We need the daughter-card half of our backplane link: a right-angle receptacle that is pressed into the edge of a card and plugs into the header on the backplane. It's for the teams building our switches and routers, about 500,000 a year, and it should cost us no more than about $4 to make. Each one carries 20 high-speed pairs and five slow signals. The pairs run at 25 Gb/s. The card's traces are 92 ohms a pair, so stay within 10% of that, and keep the two signals of a pair within 2 ps of each other. Any signal may carry 0.5 A, with at most 30 C of rise.

The header is fixed. It has five columns 4.0 mm apart, and modules stand side by side every 20.0 mm. From the top, each column reads ground and pair four times over, then a ground and a single signal. Grounds are 3.6 apart, signals sit 1.3 and 2.3 below the ground above them, and the top ground is 15.6 above the card's face. Its contacts are spring fingers on the column's centre plane, with their crowns all to one side. It has a guide rib at each corner, which enters first, and a key under the middle. Grounds must connect first. The rails can leave the card 0.3 mm off sideways or in height. Mating may take 40 N at most, and it has to last 200 matings.

On the card you have 21 mm of height, and 32 mm of depth from the mating face. The layout isn't done, so ask for the plated holes you want, but keep their centres 1 mm apart or more and expect +-0.05 on the finished size. The joints must pass IEC 60352-5. The press has a flat tool and 1,300 N. Cabinets see -55 to 85 C, and plastics must be UL 94 V-0.

# The design

The header settles the front: 14 contacts in each of five columns, 70 in all. Three things then drive the design. The signals have to turn a right angle without losing their impedance or their timing, every tail has to find its hole under a flat tool, and the whole must be cheap at half a million a year.

**Five like slices**

The obvious build is one block with bent pins pushed in from behind. That means 45 signal pins for each connector, or 22.5 million a year handled singly, and no ground sheet between the columns. The $4 target speaks against it. I cut the connector into five identical wafers instead, one per column. Each has nine signal contacts stamped as one lead frame, a resin body moulded round them, and a ground plate on its side. The header's columns are all alike, so one mould, one signal die and one plate die serve all five.

A wafer is 2.0 mm thick with the signals in its middle plane. The ground plate lies 0.7 beside that plane, which leaves 0.5 between the metal faces. The plate carries the return current for all four pairs, which separate ground pins would do only at their own places. Ribs embossed 0.2 deep reach toward the gaps between the pairs and still stay 0.3 from the signal plane's metal.

The lowest contact is awkward. It sits 15.6 - 4 x 3.6 - 1.3 = -0.1 mm from the card's face, so it can't lie over the card. The housing's nose therefore hangs 4.0 below the card's face, in front of the card's edge, and the single signal rises over that edge before it drops to its beam. Its tail stands 8.9 behind the mating face, 1.4 behind the nose.

**Making both signals arrive together**

The tails stand in one row at 1.2 pitch, three for every 3.6 of column height. A square route for the top signal would be 13.9 up and 17.4 forward, 31.3 mm. A climb at 40 degrees brings it to about 24 mm. The two runs of a pair lie edge to edge, 0.35 wide at 1.0 pitch, and turn one after the other so that the pitch holds.

The outer run is still 1.75 mm longer. In resin with a permittivity of 4 that costs 1.75 x 6.7 = 12 ps, far over the 2 ps allowed. I could add a detour to the inner run, but only 0.65 mm lies between the two, and the detour would upset the coupling. Instead the outer run crosses a through window in the resin, about 5.5 mm long, where air speeds the signal. It widens there to 0.95 to keep its impedance. I estimate 1 ps of skew left, and 91 to 98 ohms along the route.

**Two springs that meet**

The header brings spring fingers. A stiff blade on my side would work, but it gives one point of contact and leaves the wiped length, about 2 mm, hanging as an open stub. I use a like beam, turned half round. Each crown then rides on the other's shank, which gives two points, and only the short lead-in is left over.

The beams are 0.2 mm phosphor bronze in spring temper. A signal beam tapers from 0.9 at the root to 0.5 at the waist, because the bending moment falls toward the tip. Crown and shank overlap by 0.40 +-0.08. I estimate 0.31 to 0.46 N at each point, with at most 545 MPa at the root. Ground crowns stand 0.2 further forward than signal crowns, so the grounds make first.

All the beams push the same way. At nominal force that is 45 x 2 x 0.39 + 25 x 2 x 0.36 = 53 N, and I allow 65 N. The header's ribs carry it against one wall of each corner channel, so those walls are the reference for the overlap. The channels flare at their mouths to gather the ribs. A pocket behind each signal tip stops it after about 0.5 mm of bending, against 0.35 in use.

**Pressing in 75 tails**

Each column has nine signal tails and six ground tails; the sixth is a small extra ground at the rear. Each tail is a needle eye, whose two legs close in the plated hole and stay sprung. A common 0.36 hole can finish at 0.31. A tail of 0.2 strip must then close to 0.24 wide to clear it across the corners, which leaves legs of 0.12, finer than I want to punch in that strip. I ask for 0.50 holes for the small tails and 0.55 for the large ground tails. The small eye is 0.60 wide with legs of about 0.165, and its solid neck is 0.39 across corners, clear of a 0.45 hole.

At a ceiling of 15 N a tail the press gives 75 x 15 = 1,125 N. It goes through the housing's flat roof onto the wafers' upper edges and down to the shoulders of the tails. Each wafer bears on the roof over about 9.4 x 2.0 mm, so the resin sees about 12 MPa there. Under a ground tail's ears, which bear on 0.7 x 0.2 mm, it sees 15 / 0.14 = 107 MPa; that must be checked against the grade's strength at press-in. Feet at both ends of the wafer stop on the card.

**Holding the slices**

The wafers slide into grooves in the housing from the rear. On each, a barb on a sprung arm rises 0.5 into a slot across the roof. The arm is 0.8 thick and about 8.6 long to the barb, so the strain is 1.5 x 0.8 x 0.5 / 8.6² = 0.8%, once. The barb has 0.1 of play, and crush ribs and pads with 0.03 of interference take up the sideways looseness. At the rear, a comb bar joins all five wafers. It is heat-staked while a nest holds the tails on their grid, so the hole pattern doesn't depend on the sum of five fits.

**Making it**

The housing, wafer bodies and comb are PPS-GF40, which is stiff, flame-retardant and happy at 85 C. The housing is drawn along the mating axis with 0.5 degrees of draft. Three slides form the roof and the sides, which stay parallel so that modules fit at 20.0. The wafer mould opens across the flat, so its windows, pegs and recess all lie along the pull. Contacts and plates come from progressive dies, with gold only on the beams and tin on the tails. Only strip and resin are bought.

The order is: stamp and plate; mould the body round the lead frame and punch out its tie bars; stake the ground plate to the body; slide five wafers into the housing until they latch; set the tails in a nest and stake the comb; then check the tips and tails and test for shorts.

**Against the brief**

- Header pattern, 20 pairs and five singles: met. The keyway is about 1.5 wide and 0.43 deep, to be checked against the header's drawing.
- 20.0 module spacing: met at the nominal 19.95 wide; the moulding may come out 0.05 over at most.
- Height and depth: met, at 18.6 above the card and 28.6 from the mating face.
- Grounds first: met, by 0.2 on this half with the two halves square; to be tested with the card tilted.
- Card 0.3 off: met at nominal sizes. The smallest flare takes up 0.37, which leaves 0.07 for the mouldings and the places of both halves on their boards; that sum is still to be done.
- Hole spacing: met, at 1.2.
- 92 ohms +-10% and 2 ps: to be tested; the estimates are inside.
- 25 Gb/s: to be tested.
- 0.5 A with 30 C of rise: to be tested. I estimate 43 milliohms for the longest contact, so it makes about 11 mW.
- 40 N to mate: to be tested. With friction of 0.25 at the fingers and at the ribs, 65 x 0.25 x 2 is a little over 32 N. That is for steady sliding; the peak as the crowns climb over each other has yet to be worked out.
- 200 matings: to be tested.
- 1,300 N press and IEC 60352-5: to be tested; the ceiling is 1,125 N.
- -55 to 85 C: to be tested, mainly for spring force after heat.
- V-0: to be confirmed for the resin grade at its thinnest wall.
- $4: not costed; strip, gold, resin, tools and labour must be added up before release. One kind of wafer, the lead frame and selective gold serve it.

Some weak spots stay open. The holes are larger than the usual 0.36, so the card must be drilled for this connector. Their wider barrels also lower the pairs' impedance, so the signal simulation must include them. The beams have no preload, so contact force depends on the +-0.08 between the halves, which needs a tolerance sum over both. The one-way push loads the guide walls for as long as the connector is mated. Their creep at 85 C takes away overlap, and I haven't worked out how much.

design.py (build123d, millimetres) builds the pieces and their assembly, and ends with product, the parts list, where each made piece names the folder of its shop programs. Its other words: joins: how the copies of a body hold; order: each copy with the way it comes from, and how far; show: about six seconds of the product at work; stands: false if it is held, hung or bolted down; mounted: what a wall, door or bench holds; set: formed after fitting; part_of: the larger machine; limbs: a latch, tab or flap that bends as part of its piece; carries: the load of its use; yearly: how many are made in a year; spec: the ratings, loads, sizes and flows of such a product; tolerances: datums, sizes and fits that matter, by piece.

FILE: design.py
"""Right-angle press-fit backplane receptacle: five wafers, each with four pairs, one single signal and a ground plate."""
from math import radians, sin, tan

from build123d import *


# Contact grid. x = 0 is the mating face and z = 0 the underside of the chin; y = 0 of a wafer is its signal plane.
COLUMNS, COLUMN_PITCH = 5, 4.0
PAIRS, PAIR_PITCH, TAIL_PITCH = 4, 3.6, 1.2
TOP_BEAM, REAR_TAIL = 19.6, -24.5  # z of the top ground beam, x of its tail
BELOW_GROUND = (1.3, 2.3)  # the outer and the inner beam of a pair
CARD = 4.0  # z of the card's face
PLAY, CRUSH, CORNER_R, CHAMFER = 0.1, 0.03, 0.2, 0.25

LENGTH, WIDTH, HEIGHT, NOSE, WALL, DRAFT = 27.6, COLUMNS * COLUMN_PITCH - PLAY / 2, 22.6, 7.5, 0.8, 0.5
SKIRT, SKIRT_END = 4.55, -13.4  # lower edge of the side walls; behind it they rise at 45 degrees
SKIRT_DRAFT = 3  # the mould shuts along this edge
SLOT_W, SLOT_Y, SLOT_Z = 2.1, -0.15, (1.15, 21.6)  # the slots lie off centre: the header's tips point to -y
END_SLOT_Z, THROAT_W = (2.8, 20.6), 1.1  # the two end slots open into the guide channels between ledges
CHANNEL_W, CHANNEL_Z, LEAD_IN, LIP, NOSE_R = 2.4, (2.0, 21.1), 0.6, 0.4, 0.7
KEY_W, KEY_H = 1.6, 0.5
POCKET_W, POCKET_DEPTH = 0.65, 0.65  # a pocket's floor stops its tip after 0.5 of travel, against overbending
WINDOW_X, TEETH, TOOTH_W = (-21.0, -19.5), ((-1.45, 1.0), (1.45, 0.3)), 0.8  # each tooth: y beside a wafer, length
CEILING, GROOVE_W, GUIDE_H = 21.6, 2.1, 0.7  # the bay, and the grooves between the guide ribs under its roof
OPENING_W, FUNNEL_DEPTH = 1.6, 0.6

# Contacts, of spring-temper strip. Press-fit tails to IEC 60352-5, for plated holes of 0.50 (small eye) and 0.55 (large eye), +-0.05.
T, BEND_R, EDGE_R = 0.2, 0.4, 0.08
SMALL_EYE = dict(neck=0.33, eye=0.6, length=1.5)  # an eye for a hole of 0.36 has legs too fine for the die
LARGE_EYE = dict(neck=0.36, eye=0.65, length=1.75)
SHOULDER_W, SHOULDER_Z, EYE_R, POINT_L, POINT_W, POINT_T = 0.6, CARD + 0.2, 0.03, 0.25, 0.16, 0.1
RUN_W, RUN_R, RUN_ANGLE, RUN_TURN = 0.35, 0.3, 40, -9.9  # pairs of 92 ohm +-10%, which climb as far as x = RUN_TURN
# The outer run of a pair is 1.75 longer. It crosses a window, where air speeds it by as much (skew 1 ps), and is widened there to keep its impedance.
AIR_W, AIR_RUN_W, AIR_SHIFT, AIR_CLIMB, AIR_END = 1.25, 0.95, 0.05, 1.8, -7.6
ROOT, ROOT_GAP, PAD_L = -5.9, 0.35, 0.3  # the beams leave the wafer at x = ROOT, those of a pair this far apart
SINGLE_HUMP = 0.85  # the single contact rises over the card's edge; its tail stands behind the chin
# The header's like beams lie in the same plane, turned half round. They press its guide ribs against the -y walls of the channels, from which
# both halves are sized, so the plane holds to +-0.08: a signal contact then presses with 0.3 to 0.45 N at each of its two points.
SIGNAL_BEAM = dict(root=0.9, waist=0.5, width=0.65, crown=-1.25, taper=0.5, end=0.25, pocket=0.65)
GROUND_BEAM = dict(root=1.15, waist=0.7, width=1.3, crown=-1.05, taper=0.45, end=0.7, pocket=1.35)  # ground makes first
CROWN, RAMP_ANGLE, TIP_ANGLE, TIP_L = 0.25, 15, 40, 1.25

# Ground plate. It lies OFFSET beside the signal plane; its beams and the necks of its tails step across.
OFFSET, NECK_Z, NECK_W, STEP_LEAD, EAR_W = 0.7, 5.9, 0.5, 0.35, 1.3
RELIEF_W = 1.0  # the bends need a notch round each neck
PLATE_REAR, PLATE_FOOT, PLATE_KNEE, PLATE_SHELF = -26.3, 4.35, 10.0, (-12.4, 19.1)
RIB_W, RIB_H = 0.5, 0.2  # spring-temper strip takes only a wide, shallow emboss
RIB_FOOT, RIB_LOW, RIB_GAP = 6.4, 7.0, 0.9  # the ribs break at their knees and end above the necks
POST_W, POST_H, POST_Z, POST_RIM = 0.4, 0.8, 5.55, 0.12  # oblong heat stakes hold the plate between its tails
PEG_D, PEG_RIM, HEAD_H, STUD_PLAY = 0.8, 0.2, 0.2, 0.04  # round heat stakes
FRONT_PEG_X, REAR_PEGS = -8.3, [(-15.5, 17.2), (-20.5, 13.0)]

# Wafer body and retainer
WAFER_T, WAFER_REAR, WAFER_STEP, STANDOFF, FOOT_X, FOOT_R = 2.0, -28.6, 17.1, 0.4, -27.0, 0.35
NOTCH_X, NOTCH_Z = PLATE_REAR - PLAY, (5.7, 8.2)
DIMPLE, DIMPLE_D, DIMPLE_DEPTH = (-26.8, 12.8), 2.6, 0.25
TENON_X, TENON_Y, RIVET_D, RIVET_L = -27.3, -0.45, 0.9, 0.6  # the web in the notch, to which the retainer is staked
TONGUE_Z, CRUSH_R = (3.1, 20.3), 0.15
WEDGE_X, WEDGE_Z = (-27.2, -26.7, -25.5), (21.15, 21.4)  # rear end, crest and toe of the crush pads in the roof's groove
LATCH_ROOT, LATCH_T, LATCH_GAP, LATCH_DROP, BARB, BARB_L, BARB_W = -11.8, 0.8, 0.8, 0.2, 0.5, 1.2, 1.2
PIN_D, PIN_PITCH = 0.9, 4.2  # holes left by the pins that hold the long runs in the mould

COLUMN_Y = [(i - (COLUMNS - 1) / 2) * COLUMN_PITCH for i in range(COLUMNS)]
GROUNDS = [(REAR_TAIL + k * PAIR_PITCH, TOP_BEAM - k * PAIR_PITCH) for k in range(PAIRS + 1)]  # x of the tail, z of the beam
SIGNALS = [(x + (j + 1) * TAIL_PITCH, z - drop) for x, z in GROUNDS for j, drop in enumerate(BELOW_GROUND)][:-1]
GUARD_TAIL = REAR_TAIL - TAIL_PITCH  # a small tail ends the row
GROUND_TAILS = [(GUARD_TAIL, SMALL_EYE)] + [(x, LARGE_EYE) for x, _ in GROUNDS]
SEAT = CARD + STANDOFF  # z of the wafer's underside between its feet
NECK = [Vector(-OFFSET, NECK_Z), Vector(-OFFSET, NECK_Z - STEP_LEAD), Vector(0, NECK_Z - STEP_LEAD - OFFSET), Vector(0, SEAT)]  # y, z
PEGS = [(FRONT_PEG_X, z) for _, z in GROUNDS] + REAR_PEGS
POSTS = [(x, POST_Z) for x, _ in SIGNALS[:-3]]
RIVET = (T / 2, sum(NOTCH_Z) / 2)  # y, z
RUN_PITCH = BELOW_GROUND[1] - BELOW_GROUND[0]
SPLAYS = [way * (SIGNAL_BEAM["root"] + ROOT_GAP - RUN_PITCH) / 2 for way in (1, -1) * PAIRS + (0,)]  # the roots of a pair widen away from each other
SLOPE, CLIMB, RISE = tan(radians(DRAFT)), tan(radians(RUN_ANGLE)), sin(radians(RUN_ANGLE))
STAGGER = RUN_PITCH / 2 * tan(radians(RUN_ANGLE / 2))  # the runs of a pair turn one after the other, and keep their pitch
SKIRT_KNEE = SKIRT + (-NOSE - SKIRT_END) * tan(radians(SKIRT_DRAFT))
SKIRT_LINE = [(-LENGTH, SKIRT_KNEE + LENGTH + SKIRT_END), (SKIRT_END, SKIRT_KNEE), (-NOSE, SKIRT)]
FLOOR = WALL - NOSE  # x of the floor of the channels and the keyway
PLATE_FACE = T / 2 - OFFSET  # y of the plate's inner face


def side(y=0):
    """The x-z plane at y; it extrudes toward -y."""
    return Plane.XZ.offset(-y)


def span(u0, u1, v0, v1, radius=0):
    """A rectangle between two pairs of limits."""
    with BuildSketch() as shape:
        with Locations(((u0 + u1) / 2, (v0 + v1) / 2)):
            Rectangle(u1 - u0, v1 - v0)
        if radius:
            fillet(shape.vertices(), radius)
    return shape.sketch


def knee(x, z, turn=RUN_TURN):
    """Height at which the run from the tail at x to the beam at z starts to climb."""
    return z - (turn - x) * CLIMB


def on_climb(z, distance, turn=RUN_TURN):
    """The point that lies this far down the climb to the height z."""
    return Vector(turn, z) - Vector(distance, 0).rotate(Axis.Z, RUN_ANGLE)


def slanted_rib(x, z):
    """Middle, length and angle of the rib that climbs from the ground tail at x to the beam at z."""
    length = (z - max(knee(x, z) + RIB_GAP * RISE, RIB_LOW)) / RISE - RIB_GAP
    return on_climb(z, RIB_GAP + length / 2), length, RUN_ANGLE


RIBS = [slanted_rib(x, z) for x, z in GROUNDS[:-1]]
RIBS += [(Vector(x, (RIB_FOOT + top) / 2), top - RIB_FOOT, 90) for x, z in GROUNDS if (top := knee(x, z) - RIB_H) > RIB_FOOT + RIB_W]


def make_ramps(x, y, depth, width):
    """A ramp for each tip, with ribs between: it opens by width at the face x, and runs out into the wall y after depth."""
    with BuildPart() as ramps:
        for rows, beam in ((GROUNDS, GROUND_BEAM), (SIGNALS, SIGNAL_BEAM)):
            with BuildSketch(*[Plane.XY.offset(z) for _, z in rows]):
                with Locations([(x, column + y) for column in COLUMN_Y]):
                    Polygon((0, width), (depth * (1 + PLAY / width), -PLAY), (0, -PLAY), align=None)
            extrude(amount=beam["pocket"] / 2, both=True)
    return ramps.part


def make_bay():
    """Room for the wafers, with guide ribs between them and a funnelled opening into the nose for each."""
    back, half, wall = Plane.YZ.offset(-NOSE), COLUMN_Y[-1] + GROOVE_W / 2, OPENING_W / 2
    with BuildPart() as bay:
        with BuildSketch(back):
            add(span(-half, half, 0, CEILING, PLAY / 2))
        extrude(amount=NOSE - LENGTH, taper=-DRAFT)
        with BuildSketch(back):
            with Locations([(y + COLUMN_PITCH / 2, CEILING) for y in COLUMN_Y[:-1]]):
                RectangleRounded(COLUMN_PITCH - GROOVE_W, 2 * GUIDE_H, CORNER_R)
        extrude(amount=NOSE - LENGTH, taper=DRAFT, mode=Mode.SUBTRACT)
        with BuildSketch(Plane.XY.offset(TONGUE_Z[0] - PLAY)):
            with Locations([(0, y) for y in COLUMN_Y]):
                Polygon((-NOSE, -wall - CHAMFER), (FUNNEL_DEPTH - NOSE, -wall), (ROOT, -wall), (ROOT, wall), (-NOSE, wall), align=None)
        extrude(amount=TONGUE_Z[1] - TONGUE_Z[0] + 2 * PLAY)
        add(make_ramps(-NOSE, wall, FUNNEL_DEPTH, CHAMFER))
    return bay.part


def make_window():
    """The toothed slot across the roof, in which the wafers latch."""
    with BuildPart() as window:
        with BuildSketch(Plane.XY.offset(HEIGHT)):
            add(span(*WINDOW_X, WALL - WIDTH / 2, WIDTH / 2 - WALL))
            for beside, length in TEETH:
                with Locations([(WINDOW_X[1], y + beside) for y in COLUMN_Y]):
                    Rectangle(2 * length, TOOTH_W, mode=Mode.SUBTRACT)
        extrude(amount=CEILING - HEIGHT)
        add(make_bay(), mode=Mode.SUBTRACT)
    return window.part


def make_channels():
    """Guide channels at the four corners, flared at their mouths across and in height."""
    near, far, (low, high) = COLUMN_Y[-1] - CHANNEL_W / 2, COLUMN_Y[-1] + CHANNEL_W / 2, CHANNEL_Z
    lean = -FLOOR * SLOPE
    with BuildPart() as channels:
        with BuildSketch():
            with BuildLine():
                Polyline((-LEAD_IN, near), (FLOOR, near + lean), (FLOOR, far - lean), (-LEAD_IN, far), (0, WIDTH / 2 - LIP), (0, near - LEAD_IN))
                RadiusArc((0, near - LEAD_IN), (-LEAD_IN, near), -NOSE_R)
            make_face()
            mirror(about=Plane.XZ)
        extrude(amount=HEIGHT)
        with BuildSketch(side()):
            Polygon((FLOOR, low - lean), (-LEAD_IN, low), (0, low + LEAD_IN), (0, high - LEAD_IN), (-LEAD_IN, high), (FLOOR, high + lean), align=None)
        extrude(amount=WIDTH, both=True, mode=Mode.SUBTRACT)
    return channels.part


def make_housing():
    with BuildPart() as housing:
        with BuildSketch(side()):
            Polygon((0, NOSE * SLOPE), (0, HEIGHT), (-LENGTH, HEIGHT), *SKIRT_LINE, (-NOSE, 0), align=None)
        extrude(amount=WIDTH / 2, both=True)
        add([make_bay(), make_window(), make_channels()], mode=Mode.SUBTRACT)

        # Slots for the beams, chamfered at their mouths, and a pocket for each tip to bend into
        for margin, radius, depth, taper in ((0, CORNER_R, ROOT, DRAFT), (CHAMFER, 0, -2 * CHAMFER, 45)):
            with BuildSketch(Plane.YZ):
                for y in COLUMN_Y:
                    low, high = END_SLOT_Z if abs(y) == COLUMN_Y[-1] else SLOT_Z
                    add(span(y + SLOT_Y - SLOT_W / 2 - margin, y + SLOT_Y + SLOT_W / 2 + margin, low - margin, high + margin, radius))
            extrude(amount=depth, taper=taper, mode=Mode.SUBTRACT)
        add(make_ramps(0, SLOT_Y + SLOT_W / 2, -POCKET_DEPTH, POCKET_W), mode=Mode.SUBTRACT)
        with BuildSketch(Plane.YZ):
            with Locations([(y, HEIGHT / 2) for y in (COLUMN_Y[0], COLUMN_Y[-1])]):
                Rectangle(THROAT_W, HEIGHT)
        extrude(amount=ROOT, taper=DRAFT, mode=Mode.SUBTRACT)

        # The keyway, open underneath from end to end
        with BuildSketch(Plane.YZ):
            Trapezoid(KEY_W, KEY_H, 60, align=(Align.CENTER, Align.MIN))
            Rectangle(KEY_W, KEY_H, align=(Align.CENTER, Align.MAX))
        extrude(amount=FLOOR, taper=DRAFT, mode=Mode.SUBTRACT)
    return housing.part


def beam_corners(beam, offset=0):
    """Middle line of a beam seen from above: the step, the shank with 2 mm of wipe, the ramp to the crown, the lead-in."""
    crown = Vector(beam["crown"], -CROWN)
    step = [Vector(ROOT + STEP_LEAD, -offset), Vector(ROOT + STEP_LEAD + offset, 0)] if offset else []
    return [Vector(ROOT, -offset), *step, Vector(crown.X - CROWN / tan(radians(RAMP_ANGLE)), 0), crown,
            crown + Vector(TIP_L - beam["taper"], 0).rotate(Axis.Z, TIP_ANGLE)]


def tip_sketch(beam):
    with BuildSketch() as tip:
        Polygon((0, -beam["width"] / 2), (beam["taper"], -beam["end"] / 2), (beam["taper"], beam["end"] / 2), (0, beam["width"] / 2), align=None)
        fillet(tip.vertices().group_by(Axis.X)[-1], beam["end"] / 2)
    return tip.sketch


def make_beam(beam, offset=0, splay=0):
    corners = beam_corners(beam, offset)
    lead_in = corners[-1] - corners[-2]
    edge = [(corners[-3].X, beam["waist"] / 2), (beam["crown"], beam["width"] / 2), (0, beam["width"] / 2)]
    with BuildPart() as spring:
        with BuildSketch():
            with BuildLine():
                FilletPolyline(*corners, radius=BEND_R + T / 2)
            trace(line_width=T)
        extrude(amount=PAIR_PITCH / 2, both=True)
        with BuildSketch(side()):
            Polygon((ROOT, splay - beam["root"] / 2), *[(x, -z) for x, z in edge], *edge[::-1], (ROOT, splay + beam["root"] / 2), align=None)
        extrude(amount=WAFER_T, both=True, mode=Mode.INTERSECT)
        with BuildSketch(Plane(corners[-1], x_dir=lead_in, z_dir=lead_in.cross(Vector(0, 0, 1)))):
            add(tip_sketch(beam))
        extrude(amount=T / 2, both=True)
    return spring.part


def eye_sketch(size):
    """The slot of a needle eye. It runs out to points, so that the legs can close until they lie straight."""
    with BuildSketch() as slot:
        with BuildLine():
            SagittaArc((0, CARD), (0, CARD - size["length"] + POINT_L), (size["eye"] - size["neck"]) / 2)
            mirror(about=Plane.YZ)
        make_face()
        fillet(slot.vertices(), EYE_R)
    return slot.sketch


def tail_sketch(size, shoulder):
    """Eye of the needle, from the wafer's underside down."""
    neck, point = size["neck"] / 2, CARD - size["length"]
    with BuildSketch() as tail:
        with BuildLine():
            Polyline((0, SEAT), (shoulder / 2, SEAT), (shoulder / 2, SHOULDER_Z), (neck, CARD))
            SagittaArc((neck, CARD), (neck, point + POINT_L), size["eye"] / 2 - neck)
            Polyline((neck, point + POINT_L), (POINT_W / 2, point), (0, point))
            mirror(about=Plane.YZ)
        make_face()
        levels = tail.vertices().group_by(Axis.Y)
        fillet(levels[0] + levels[2], EDGE_R)
        add(eye_sketch(size), mode=Mode.SUBTRACT)
    return tail.sketch


def make_coining(size):
    """What coining takes off both faces of a tail's point, so that it leads in from all four sides."""
    point = CARD - size["length"]
    with BuildPart() as wedges:
        with BuildSketch(Plane.YZ):
            Polygon((POINT_T / 2, point), (T / 2, point), (T / 2, point + POINT_L), align=None)
            mirror(about=Plane.YZ)
        extrude(amount=size["eye"] / 2, both=True)
    return wedges.part


def pad_sketch(width):
    """Where a run widens to a shoulder or a beam; it anchors the contact in the resin."""
    end = PAD_L + (width - RUN_W) / 2
    with BuildSketch() as pad:
        Polygon((0, 0), (width / 2, 0), (width / 2, PAD_L), (RUN_W / 2, end), (0, end), align=None)
        mirror(about=Plane.YZ)
    return pad.sketch


def air_sketch(z, width):
    """The stretch of the outer run to the beam at z that lies in air."""
    turn, level = RUN_TURN - STAGGER, z + AIR_SHIFT
    with BuildSketch() as stretch:
        with BuildLine() as path:
            FilletPolyline(on_climb(level, AIR_CLIMB, turn), (turn, level), (AIR_END, level), radius=AIR_W)
        SlotArc(path.wire(), width)
    return stretch.sketch


def signal_sketch(row):
    """The flat part of a signal contact, from the point of its tail to the root of its beam."""
    x, z = SIGNALS[row]
    single, inner = row == 2 * PAIRS, row % 2
    turn = RUN_TURN + (STAGGER if inner else -STAGGER)
    turns = [(x, z + SINGLE_HUMP), (-NOSE, z + SINGLE_HUMP), (SINGLE_HUMP - NOSE, z)] if single else [(x, knee(x, z, turn)), (turn, z)]
    with BuildSketch() as flat:
        with BuildLine():
            FilletPolyline((x, SEAT), *turns, (ROOT, z), radius=RUN_R)
        trace(line_width=RUN_W)
        if not single and not inner:
            add(air_sketch(z, AIR_RUN_W))
        with Locations((x, 0)):
            add(tail_sketch(SMALL_EYE, SHOULDER_W))
        with Locations((x, SEAT)):
            add(pad_sketch(SHOULDER_W))
        with Locations((ROOT, z + SPLAYS[row])):
            add(pad_sketch(SIGNAL_BEAM["root"]), rotation=90)
    return flat.sketch


def make_signal_contact(row):
    """One of the nine contacts of a wafer. They are stamped, plated and moulded in as one lead frame, and parted when its tie bars are punched out."""
    x, z = SIGNALS[row]
    with BuildPart() as contact:
        with BuildSketch(side()):
            add(signal_sketch(row))
        extrude(amount=T / 2, both=True)
        with Locations((x, 0, 0)):
            add(make_coining(SMALL_EYE), mode=Mode.SUBTRACT)
        with Locations((0, 0, z)):
            add(make_beam(SIGNAL_BEAM, splay=SPLAYS[row]))
    return contact.part


def plate_back():
    """Upper and rear edge of the ground plate; the shelf leaves room for the wafer's latch."""
    top, (shelf_x, shelf) = TOP_BEAM + GROUND_BEAM["width"] / 2, PLATE_SHELF
    return [(ROOT, top), (shelf_x + (top - shelf) / CLIMB, top), PLATE_SHELF, (PLATE_REAR + (shelf - PLATE_KNEE) / CLIMB, shelf), (PLATE_REAR, PLATE_KNEE)]


def plate_sketch():
    """The flat of the ground plate, notched for the necks of its tails."""
    last, low = GROUNDS[-1][0], GROUNDS[-1][1] - GROUND_BEAM["width"] / 2
    with BuildSketch() as flat:
        Polygon((ROOT, low), *plate_back(), (PLATE_REAR, PLATE_FOOT), (last, PLATE_FOOT), (last, low), align=None)
        with Locations([(x, 0) for x, _ in GROUNDS]):
            add(span(-RELIEF_W / 2, RELIEF_W / 2, 0, NECK_Z), mode=Mode.SUBTRACT)
        fillet([v for v in flat.vertices() if v.X < ROOT - T and abs(v.Y - NECK_Z) > T], T)
        with Locations(POSTS):
            RectangleRounded(POST_W, POST_H, T / 2, mode=Mode.SUBTRACT)
        with Locations(PEGS):
            Circle(PEG_D / 2, mode=Mode.SUBTRACT)
    return flat.sketch


def ground_tails_sketch():
    """Their ears bear on the wafer's underside and take the press-in force off the necks; the guard hangs on its neighbour's ear."""
    with BuildSketch() as tails:
        for x, size in GROUND_TAILS:
            with Locations((x, 0)):
                add(tail_sketch(size, EAR_W))
        add(span(GUARD_TAIL, REAR_TAIL, CARD + PLAY, SEAT))
    return tails.sketch


def make_ribs(y, play=0):
    """The embossed ribs between the pairs, as solids that stand on the plane y."""
    with BuildPart() as ribs:
        with BuildSketch(side(y + RIB_H + play)):
            for middle, length, angle in RIBS:
                with Locations(middle):
                    RectangleRounded(length + play, RIB_W + play, T / 2, rotation=angle)
        extrude(amount=RIB_H + play, taper=-45)
    return ribs.part


def make_ground_plate():
    with BuildPart() as plate:
        with BuildSketch(side(-OFFSET)):
            add(plate_sketch())
        extrude(amount=T / 2, both=True)
        add(make_ribs(PLATE_FACE))
        add(make_ribs(PLATE_FACE - T), mode=Mode.SUBTRACT)
        with Locations([(0, 0, z) for _, z in GROUNDS]):
            add(make_beam(GROUND_BEAM, OFFSET))
        with BuildSketch(*[Plane.YZ.offset(x) for x, _ in GROUNDS]):
            with BuildLine():
                FilletPolyline(*NECK, radius=BEND_R + T / 2)
            trace(line_width=T)
        extrude(amount=NECK_W / 2, both=True)
        with BuildSketch(side()):
            add(ground_tails_sketch())
        extrude(amount=T / 2, both=True)
        add([Pos(x) * make_coining(size) for x, size in GROUND_TAILS], mode=Mode.SUBTRACT)
    return plate.part


def wafer_top(x):
    """The roof lies on the wafer's upper edge, which follows its draft, and presses the wafer onto the card."""
    return CEILING + (-NOSE - x) * SLOPE


def make_stake(plane, hole, wall, rim, staked):
    """A stud that passes with play through a hole in a wall. Staked, it fills the hole and spreads to a head, and leaves no play."""
    stud, head = offset(hole, -STUD_PLAY), offset(hole, rim)
    with BuildPart() as stake:
        if staked:
            extrude(plane * hole, wall)
            extrude(plane.offset(wall) * head, HEAD_H)
        else:
            extrude(plane * stud, (hole.area * wall + head.area * HEAD_H) / stud.area)
    return stake.part


def make_stakes(staked):
    """Those that hold the ground plate, and the one that holds the retainer."""
    peg = make_stake(side(PLATE_FACE), Circle(PEG_D / 2), T, PEG_RIM, staked)
    post = make_stake(side(PLATE_FACE), RectangleRounded(POST_W, POST_H, T / 2), T, POST_RIM, staked)
    rivet = make_stake(Plane((TENON_X, *RIVET), z_dir=(-1, 0, 0)), Circle(RIVET_D / 2), RIVET_L, PEG_RIM, staked)
    return [*(Pos(x, 0, z) * peg for x, z in PEGS), *(Pos(x, 0, z) * post for x, z in POSTS), rivet]

def make_wafer_shape(staked):
    """The outside of a wafer body, with its windows."""
    face, catch, back = WAFER_T / 2, WINDOW_X[0] + PLAY, PLAY - LENGTH
    toe, arm = SIGNALS[-1][0] + TAIL_PITCH / 2, wafer_top(LATCH_ROOT) - LATCH_DROP - LATCH_T
    wedge = [(x, GROOVE_W / 2 + (-NOSE - x) * SLOPE + CRUSH) for x in WEDGE_X[:2]] + [(WEDGE_X[2], face)]
    with BuildPart() as wafer:
        with BuildSketch(side()):
            Polygon((-NOSE, CARD), (-NOSE, wafer_top(-NOSE)), (back, wafer_top(back)), (back, WAFER_STEP + back - WAFER_REAR), (WAFER_REAR, WAFER_STEP),
                    (WAFER_REAR, CARD), (FOOT_X, CARD), (FOOT_X, SEAT), (toe, SEAT), (toe, CARD), align=None)
            add(span(WAFER_REAR, TENON_X, *NOTCH_Z), mode=Mode.SUBTRACT)
            # Latch arm, sunk clear of the roof
            Polygon((catch, arm + LATCH_T), (LATCH_ROOT, arm + LATCH_T), (-NOSE, HEIGHT), (catch, HEIGHT), align=None, mode=Mode.SUBTRACT)
            with Locations(((LATCH_ROOT + catch - LATCH_GAP) / 2, arm - LATCH_GAP / 2)):
                SlotOverall(LATCH_ROOT - catch + LATCH_GAP, LATCH_GAP, mode=Mode.SUBTRACT)
            add(span(catch - LATCH_GAP, catch, arm - LATCH_GAP / 2, HEIGHT), mode=Mode.SUBTRACT)
        extrude(amount=face, both=True)
        # Its barb is narrow, and rises clear of the roof's teeth
        with BuildSketch(side()):
            Polygon((catch, arm), (catch + BARB_L, arm), (catch + BARB_L, arm + LATCH_T),
                    (catch + BARB_L / 4, wafer_top(catch) + BARB), (catch, wafer_top(catch) + BARB), align=None)
        extrude(amount=BARB_W / 2, both=True)

        # Crush ribs clamp the tongue and the plate in their opening, and crush pads the rear corner in its groove
        with BuildSketch(Plane.YZ.offset(-NOSE)):
            add(span(PLATE_FACE, OPENING_W / 2 - PLAY, *TONGUE_Z))
        extrude(amount=ROOT + NOSE)
        chamfer(wafer.faces().sort_by(Axis.X)[-1].edges().sort_by(Axis.Y)[1:], CHAMFER)
        with BuildSketch(Plane.YZ.offset(-NOSE)):
            with Locations([(OPENING_W / 2 + CRUSH - CRUSH_R, z) for _, z in GROUNDS[::2]]):
                Circle(CRUSH_R)
        extrude(amount=ROOT + NOSE - 2 * CHAMFER)
        with BuildSketch(Plane.XY.offset(WEDGE_Z[0])):
            Polygon(*[(x, -y) for x, y in wedge], *wedge[::-1], align=None)
        extrude(amount=WEDGE_Z[1] - WEDGE_Z[0])

        # Plate side: recess, grooves for the ribs, pockets for the necks, a lead-in for the ears, and the round recess of the type mark
        with BuildSketch(side(PLATE_FACE)):
            Polygon(*plate_back(), (PLATE_REAR, 0), (ROOT, 0), align=None)
            offset(amount=PLAY)
            add(span(FOOT_X, PLATE_REAR, 0, NOTCH_Z[0] + CORNER_R))
        extrude(amount=face, mode=Mode.SUBTRACT)
        add(make_ribs(PLATE_FACE, PLAY / 2), mode=Mode.SUBTRACT)
        with BuildSketch(*[Plane.YZ.offset(x) for x, _ in GROUNDS]):
            Polygon((PLATE_FACE, NECK_Z - T), (PLATE_FACE, SEAT), (T / 2, SEAT), (T / 2, NECK_Z - T - OFFSET), align=None)
        extrude(amount=(NECK_W + PLAY) / 2, both=True, mode=Mode.SUBTRACT)
        with BuildSketch(Plane.YZ.offset(FOOT_X)):
            Polygon((PLATE_FACE, SEAT), (PLATE_FACE + CHAMFER, SEAT), (PLATE_FACE, SEAT + CHAMFER), align=None)
        extrude(amount=toe - FOOT_X, mode=Mode.SUBTRACT)
        with BuildSketch(side(DIMPLE_DEPTH - face)):
            with Locations(DIMPLE):
                Circle(DIMPLE_D / 2)
        extrude(amount=DIMPLE_DEPTH, mode=Mode.SUBTRACT)

        # An air window round each outer run, pin holes between the runs of a pair, and the seat for the retainer's tooth
        with BuildSketch(side()):
            add([air_sketch(z, AIR_W) for _, z in SIGNALS[:-1:2]])
            with Locations([on_climb(z - sum(BELOW_GROUND) / 2, n * PIN_PITCH) for k, (_, z) in enumerate(GROUNDS) for n in range(1, PAIRS - k)]):
                Circle(PIN_D / 2)
        extrude(amount=face, both=True, mode=Mode.SUBTRACT)
        with BuildSketch(side(TENON_Y)):
            add(span(WAFER_REAR, NOTCH_X, *NOTCH_Z))
        extrude(amount=WAFER_T, mode=Mode.SUBTRACT)

        # The rounded corner of the rear foot
        fillet(wafer.edges().filter_by(Axis.Z).sort_by_distance((FOOT_X, -face, SEAT))[0], FOOT_R)
    return wafer.part + make_stakes(staked)


def make_wafer_body(staked=True):
    return make_wafer_shape(staked) - [make_signal_contact(row) for row in range(len(SIGNALS))]


def make_retainer():
    """A comb that lies in the wafers' notches. It is staked to each while a nest holds the 75 tails on their grid, and makes one block of them."""
    flank, cheek, tip = WAFER_T / 2 + PLAY / 2, TENON_Y - PLAY / 2, NOTCH_X - PLAY
    with BuildPart() as retainer:
        with BuildSketch(Plane.XY.offset(RIVET[1])):
            add(span(WAFER_REAR, tip, COLUMN_Y[0] - WAFER_T / 2, COLUMN_Y[-1] + flank + WALL))
            # Slots with a lead-in, and counterbored holes for the stakes
            with Locations([(0, y) for y in COLUMN_Y]):
                Polygon((TENON_X, flank), (TENON_X, cheek), (tip - CHAMFER, cheek), (tip, cheek - PLAY), (tip, flank + PLAY), (tip - CHAMFER, flank),
                        align=None, mode=Mode.SUBTRACT)
        extrude(amount=(NOTCH_Z[1] - NOTCH_Z[0]) / 2 - PLAY, both=True)
        with Locations([Plane((WAFER_REAR, y + RIVET[0], RIVET[1]), z_dir=(-1, 0, 0)) for y in COLUMN_Y]):
            CounterBoreHole(RIVET_D / 2, RIVET_D / 2 + PEG_RIM + PLAY / 2, TENON_X - RIVET_L - WAFER_REAR)
    return retainer.part


if __name__ == "__main__":
    places = [Location((0, y, 0)) for y in COLUMN_Y]
    wafer_body, ground_plate = make_wafer_body(), make_ground_plate()
    contacts = [make_signal_contact(row) for row in range(len(SIGNALS))]
    assembly = Compound(children=[
        Location() * make_housing(),  # Housing-1
        Location() * make_retainer(),  # Retainer-1
        *[place * wafer_body for place in places],  # Wafer body
        *[place * ground_plate for place in places],  # Ground plate
        *[place * contacts[0] for place in places],  # Pair 1 outer contact
        *[place * contacts[1] for place in places],  # Pair 1 inner contact
        *[place * contacts[2] for place in places],  # Pair 2 outer contact
        *[place * contacts[3] for place in places],  # Pair 2 inner contact
        *[place * contacts[4] for place in places],  # Pair 3 outer contact
        *[place * contacts[5] for place in places],  # Pair 3 inner contact
        *[place * contacts[6] for place in places],  # Pair 4 outer contact
        *[place * contacts[7] for place in places],  # Pair 4 inner contact
        *[place * contacts[8] for place in places],  # Single contact
    ])

RESIN = "PPS-GF40"
METAL = {"material": "phosphor bronze", "finish": "gold"}  # only the beams are gold: the plate is grey nickel and the tails are tinned
CONTACTS = [f"Pair {k + 1} {which} contact" for k in range(PAIRS) for which in ("outer", "inner")] + ["Single contact"]
WAFERS = list(enumerate(COLUMN_Y, 1))
MATED, MOST = 3.7, 4.4  # degrees: the header's beams press each crown 0.3 aside, and 0.35 at the most


def beams(names, offset=0):
    return [{"name": f"{name} beam {i}", "of": f"{name}-{i}", "box": [[ROOT, -WAFER_T, TONGUE_Z[0]], [WALL, WAFER_T, HEIGHT]],
             "at": [ROOT, y - offset, CARD], "axis": [0, 0, 1], "range": [0, MOST]} for name in names for i, y in WAFERS]


GROUND_BEAMS, SIGNAL_BEAMS = beams(["Ground plate"], OFFSET), beams(CONTACTS)

product = {
    "name": "Right-angle high-speed backplane connector",
    "yearly": 500000,
    "part_of": "daughter card",
    "stands": False,
    "mounted": [f"{name}-{i}" for name in ["Wafer body", "Ground plate", *CONTACTS] for i, _ in WAFERS],  # the card grips the tails and bears the wafers' feet
    "pieces": {
        "Housing": {"folder": "housing", "material": RESIN, "finish": "#41444d plastic"},
        "Retainer": {"folder": "retainer", "material": RESIN, "finish": "#26252a plastic"},
        "Wafer body": {"folder": "wafer_body", "material": RESIN, "finish": "#3f4654 plastic", "set": True},
        **{name: {"folder": name.lower().replace(" ", "_"), **METAL} for name in ["Ground plate", *CONTACTS]},
    },
    "joins": [[f"Wafer body-{i}", other, how] for i, _ in WAFERS for other, how in (
        *[(f"{name}-{i}", "overmould") for name in CONTACTS], (f"Ground plate-{i}", "stake"), ("Housing-1", "snap"), ("Retainer-1", "stake"))],
    "limbs": GROUND_BEAMS + SIGNAL_BEAMS,  # the wafers' latches bend too, but only as they snap in
    "carries": [{"on": ["Housing-1"], "newtons": 15 * COLUMNS * (len(SIGNALS) + len(GROUND_TAILS))}],  # pressed into the card by a flat tool, 15 N a tail at most
    "order": [
        *[{"group": f"wafer {i}", "steps": [
            {"put": [f"{name}-{i}" for name in CONTACTS]},  # one lead frame, fed into the mould on its carrier
            {"put": [f"Wafer body-{i}"], "from": [0, 1, 0], "travel": 5},  # it isn't put on, but moulded round the contacts
            {"put": [f"Ground plate-{i}"], "from": [0, -1, 0], "travel": 5}]} for i, _ in WAFERS],
        {"put": ["Housing-1"]},
        *[{"put": [f"@wafer {i}"], "from": [-1, 0, 0], "travel": 30} for i, _ in WAFERS],
        {"put": ["Retainer-1"], "from": [-1, 0, 0], "travel": 15},
    ],
    "show": [{"move": {beam["name"]: angle for beam in row}, "seconds": 1.5}
             for row, angle in ((GROUND_BEAMS, MATED), (SIGNAL_BEAMS, MATED), (SIGNAL_BEAMS, 0), (GROUND_BEAMS, 0))],
    "spec": {
        "size": [-WAFER_REAR, WIDTH, HEIGHT],
        "amps": {"Ground plate-1": 2, **{f"{name}-1": 0.5 for name in CONTACTS}},
        "celsius": [-55, 85],
        "loads": [{"on": "Housing-1", "newtons": 32, "way": [-1, 0, 0], "at": [0, COLUMN_PITCH / 2, HEIGHT / 2]},  # mating, 0.45 N a contact; it acts on the beams and the guide channels
                  {"on": "Housing-1", "newtons": 65, "way": [0, -1, 0], "at": [FLOOR / 2, COLUMN_Y[-1] - CHANNEL_W / 2, HEIGHT - WALL]}],  # the header's guide ribs, against all beams at their most
    },
    "tolerances": {
        "Housing": {"datums": [[-NOSE, COLUMN_PITCH / 2, HEIGHT / 2], [-LENGTH / 2, 0, HEIGHT]],
                    "features": [{"at": [WINDOW_X[0], 0, HEIGHT - WALL / 2], "place": 0.07}]},
        "Wafer body": {"datums": [[(WAFER_REAR + FOOT_X) / 2, 0, CARD], [FOOT_X, WAFER_T / 2, HEIGHT / 2]],
                       "features": [{"at": [FRONT_PEG_X, 0, wafer_top(FRONT_PEG_X)], "place": 0.07}]},
    },
}
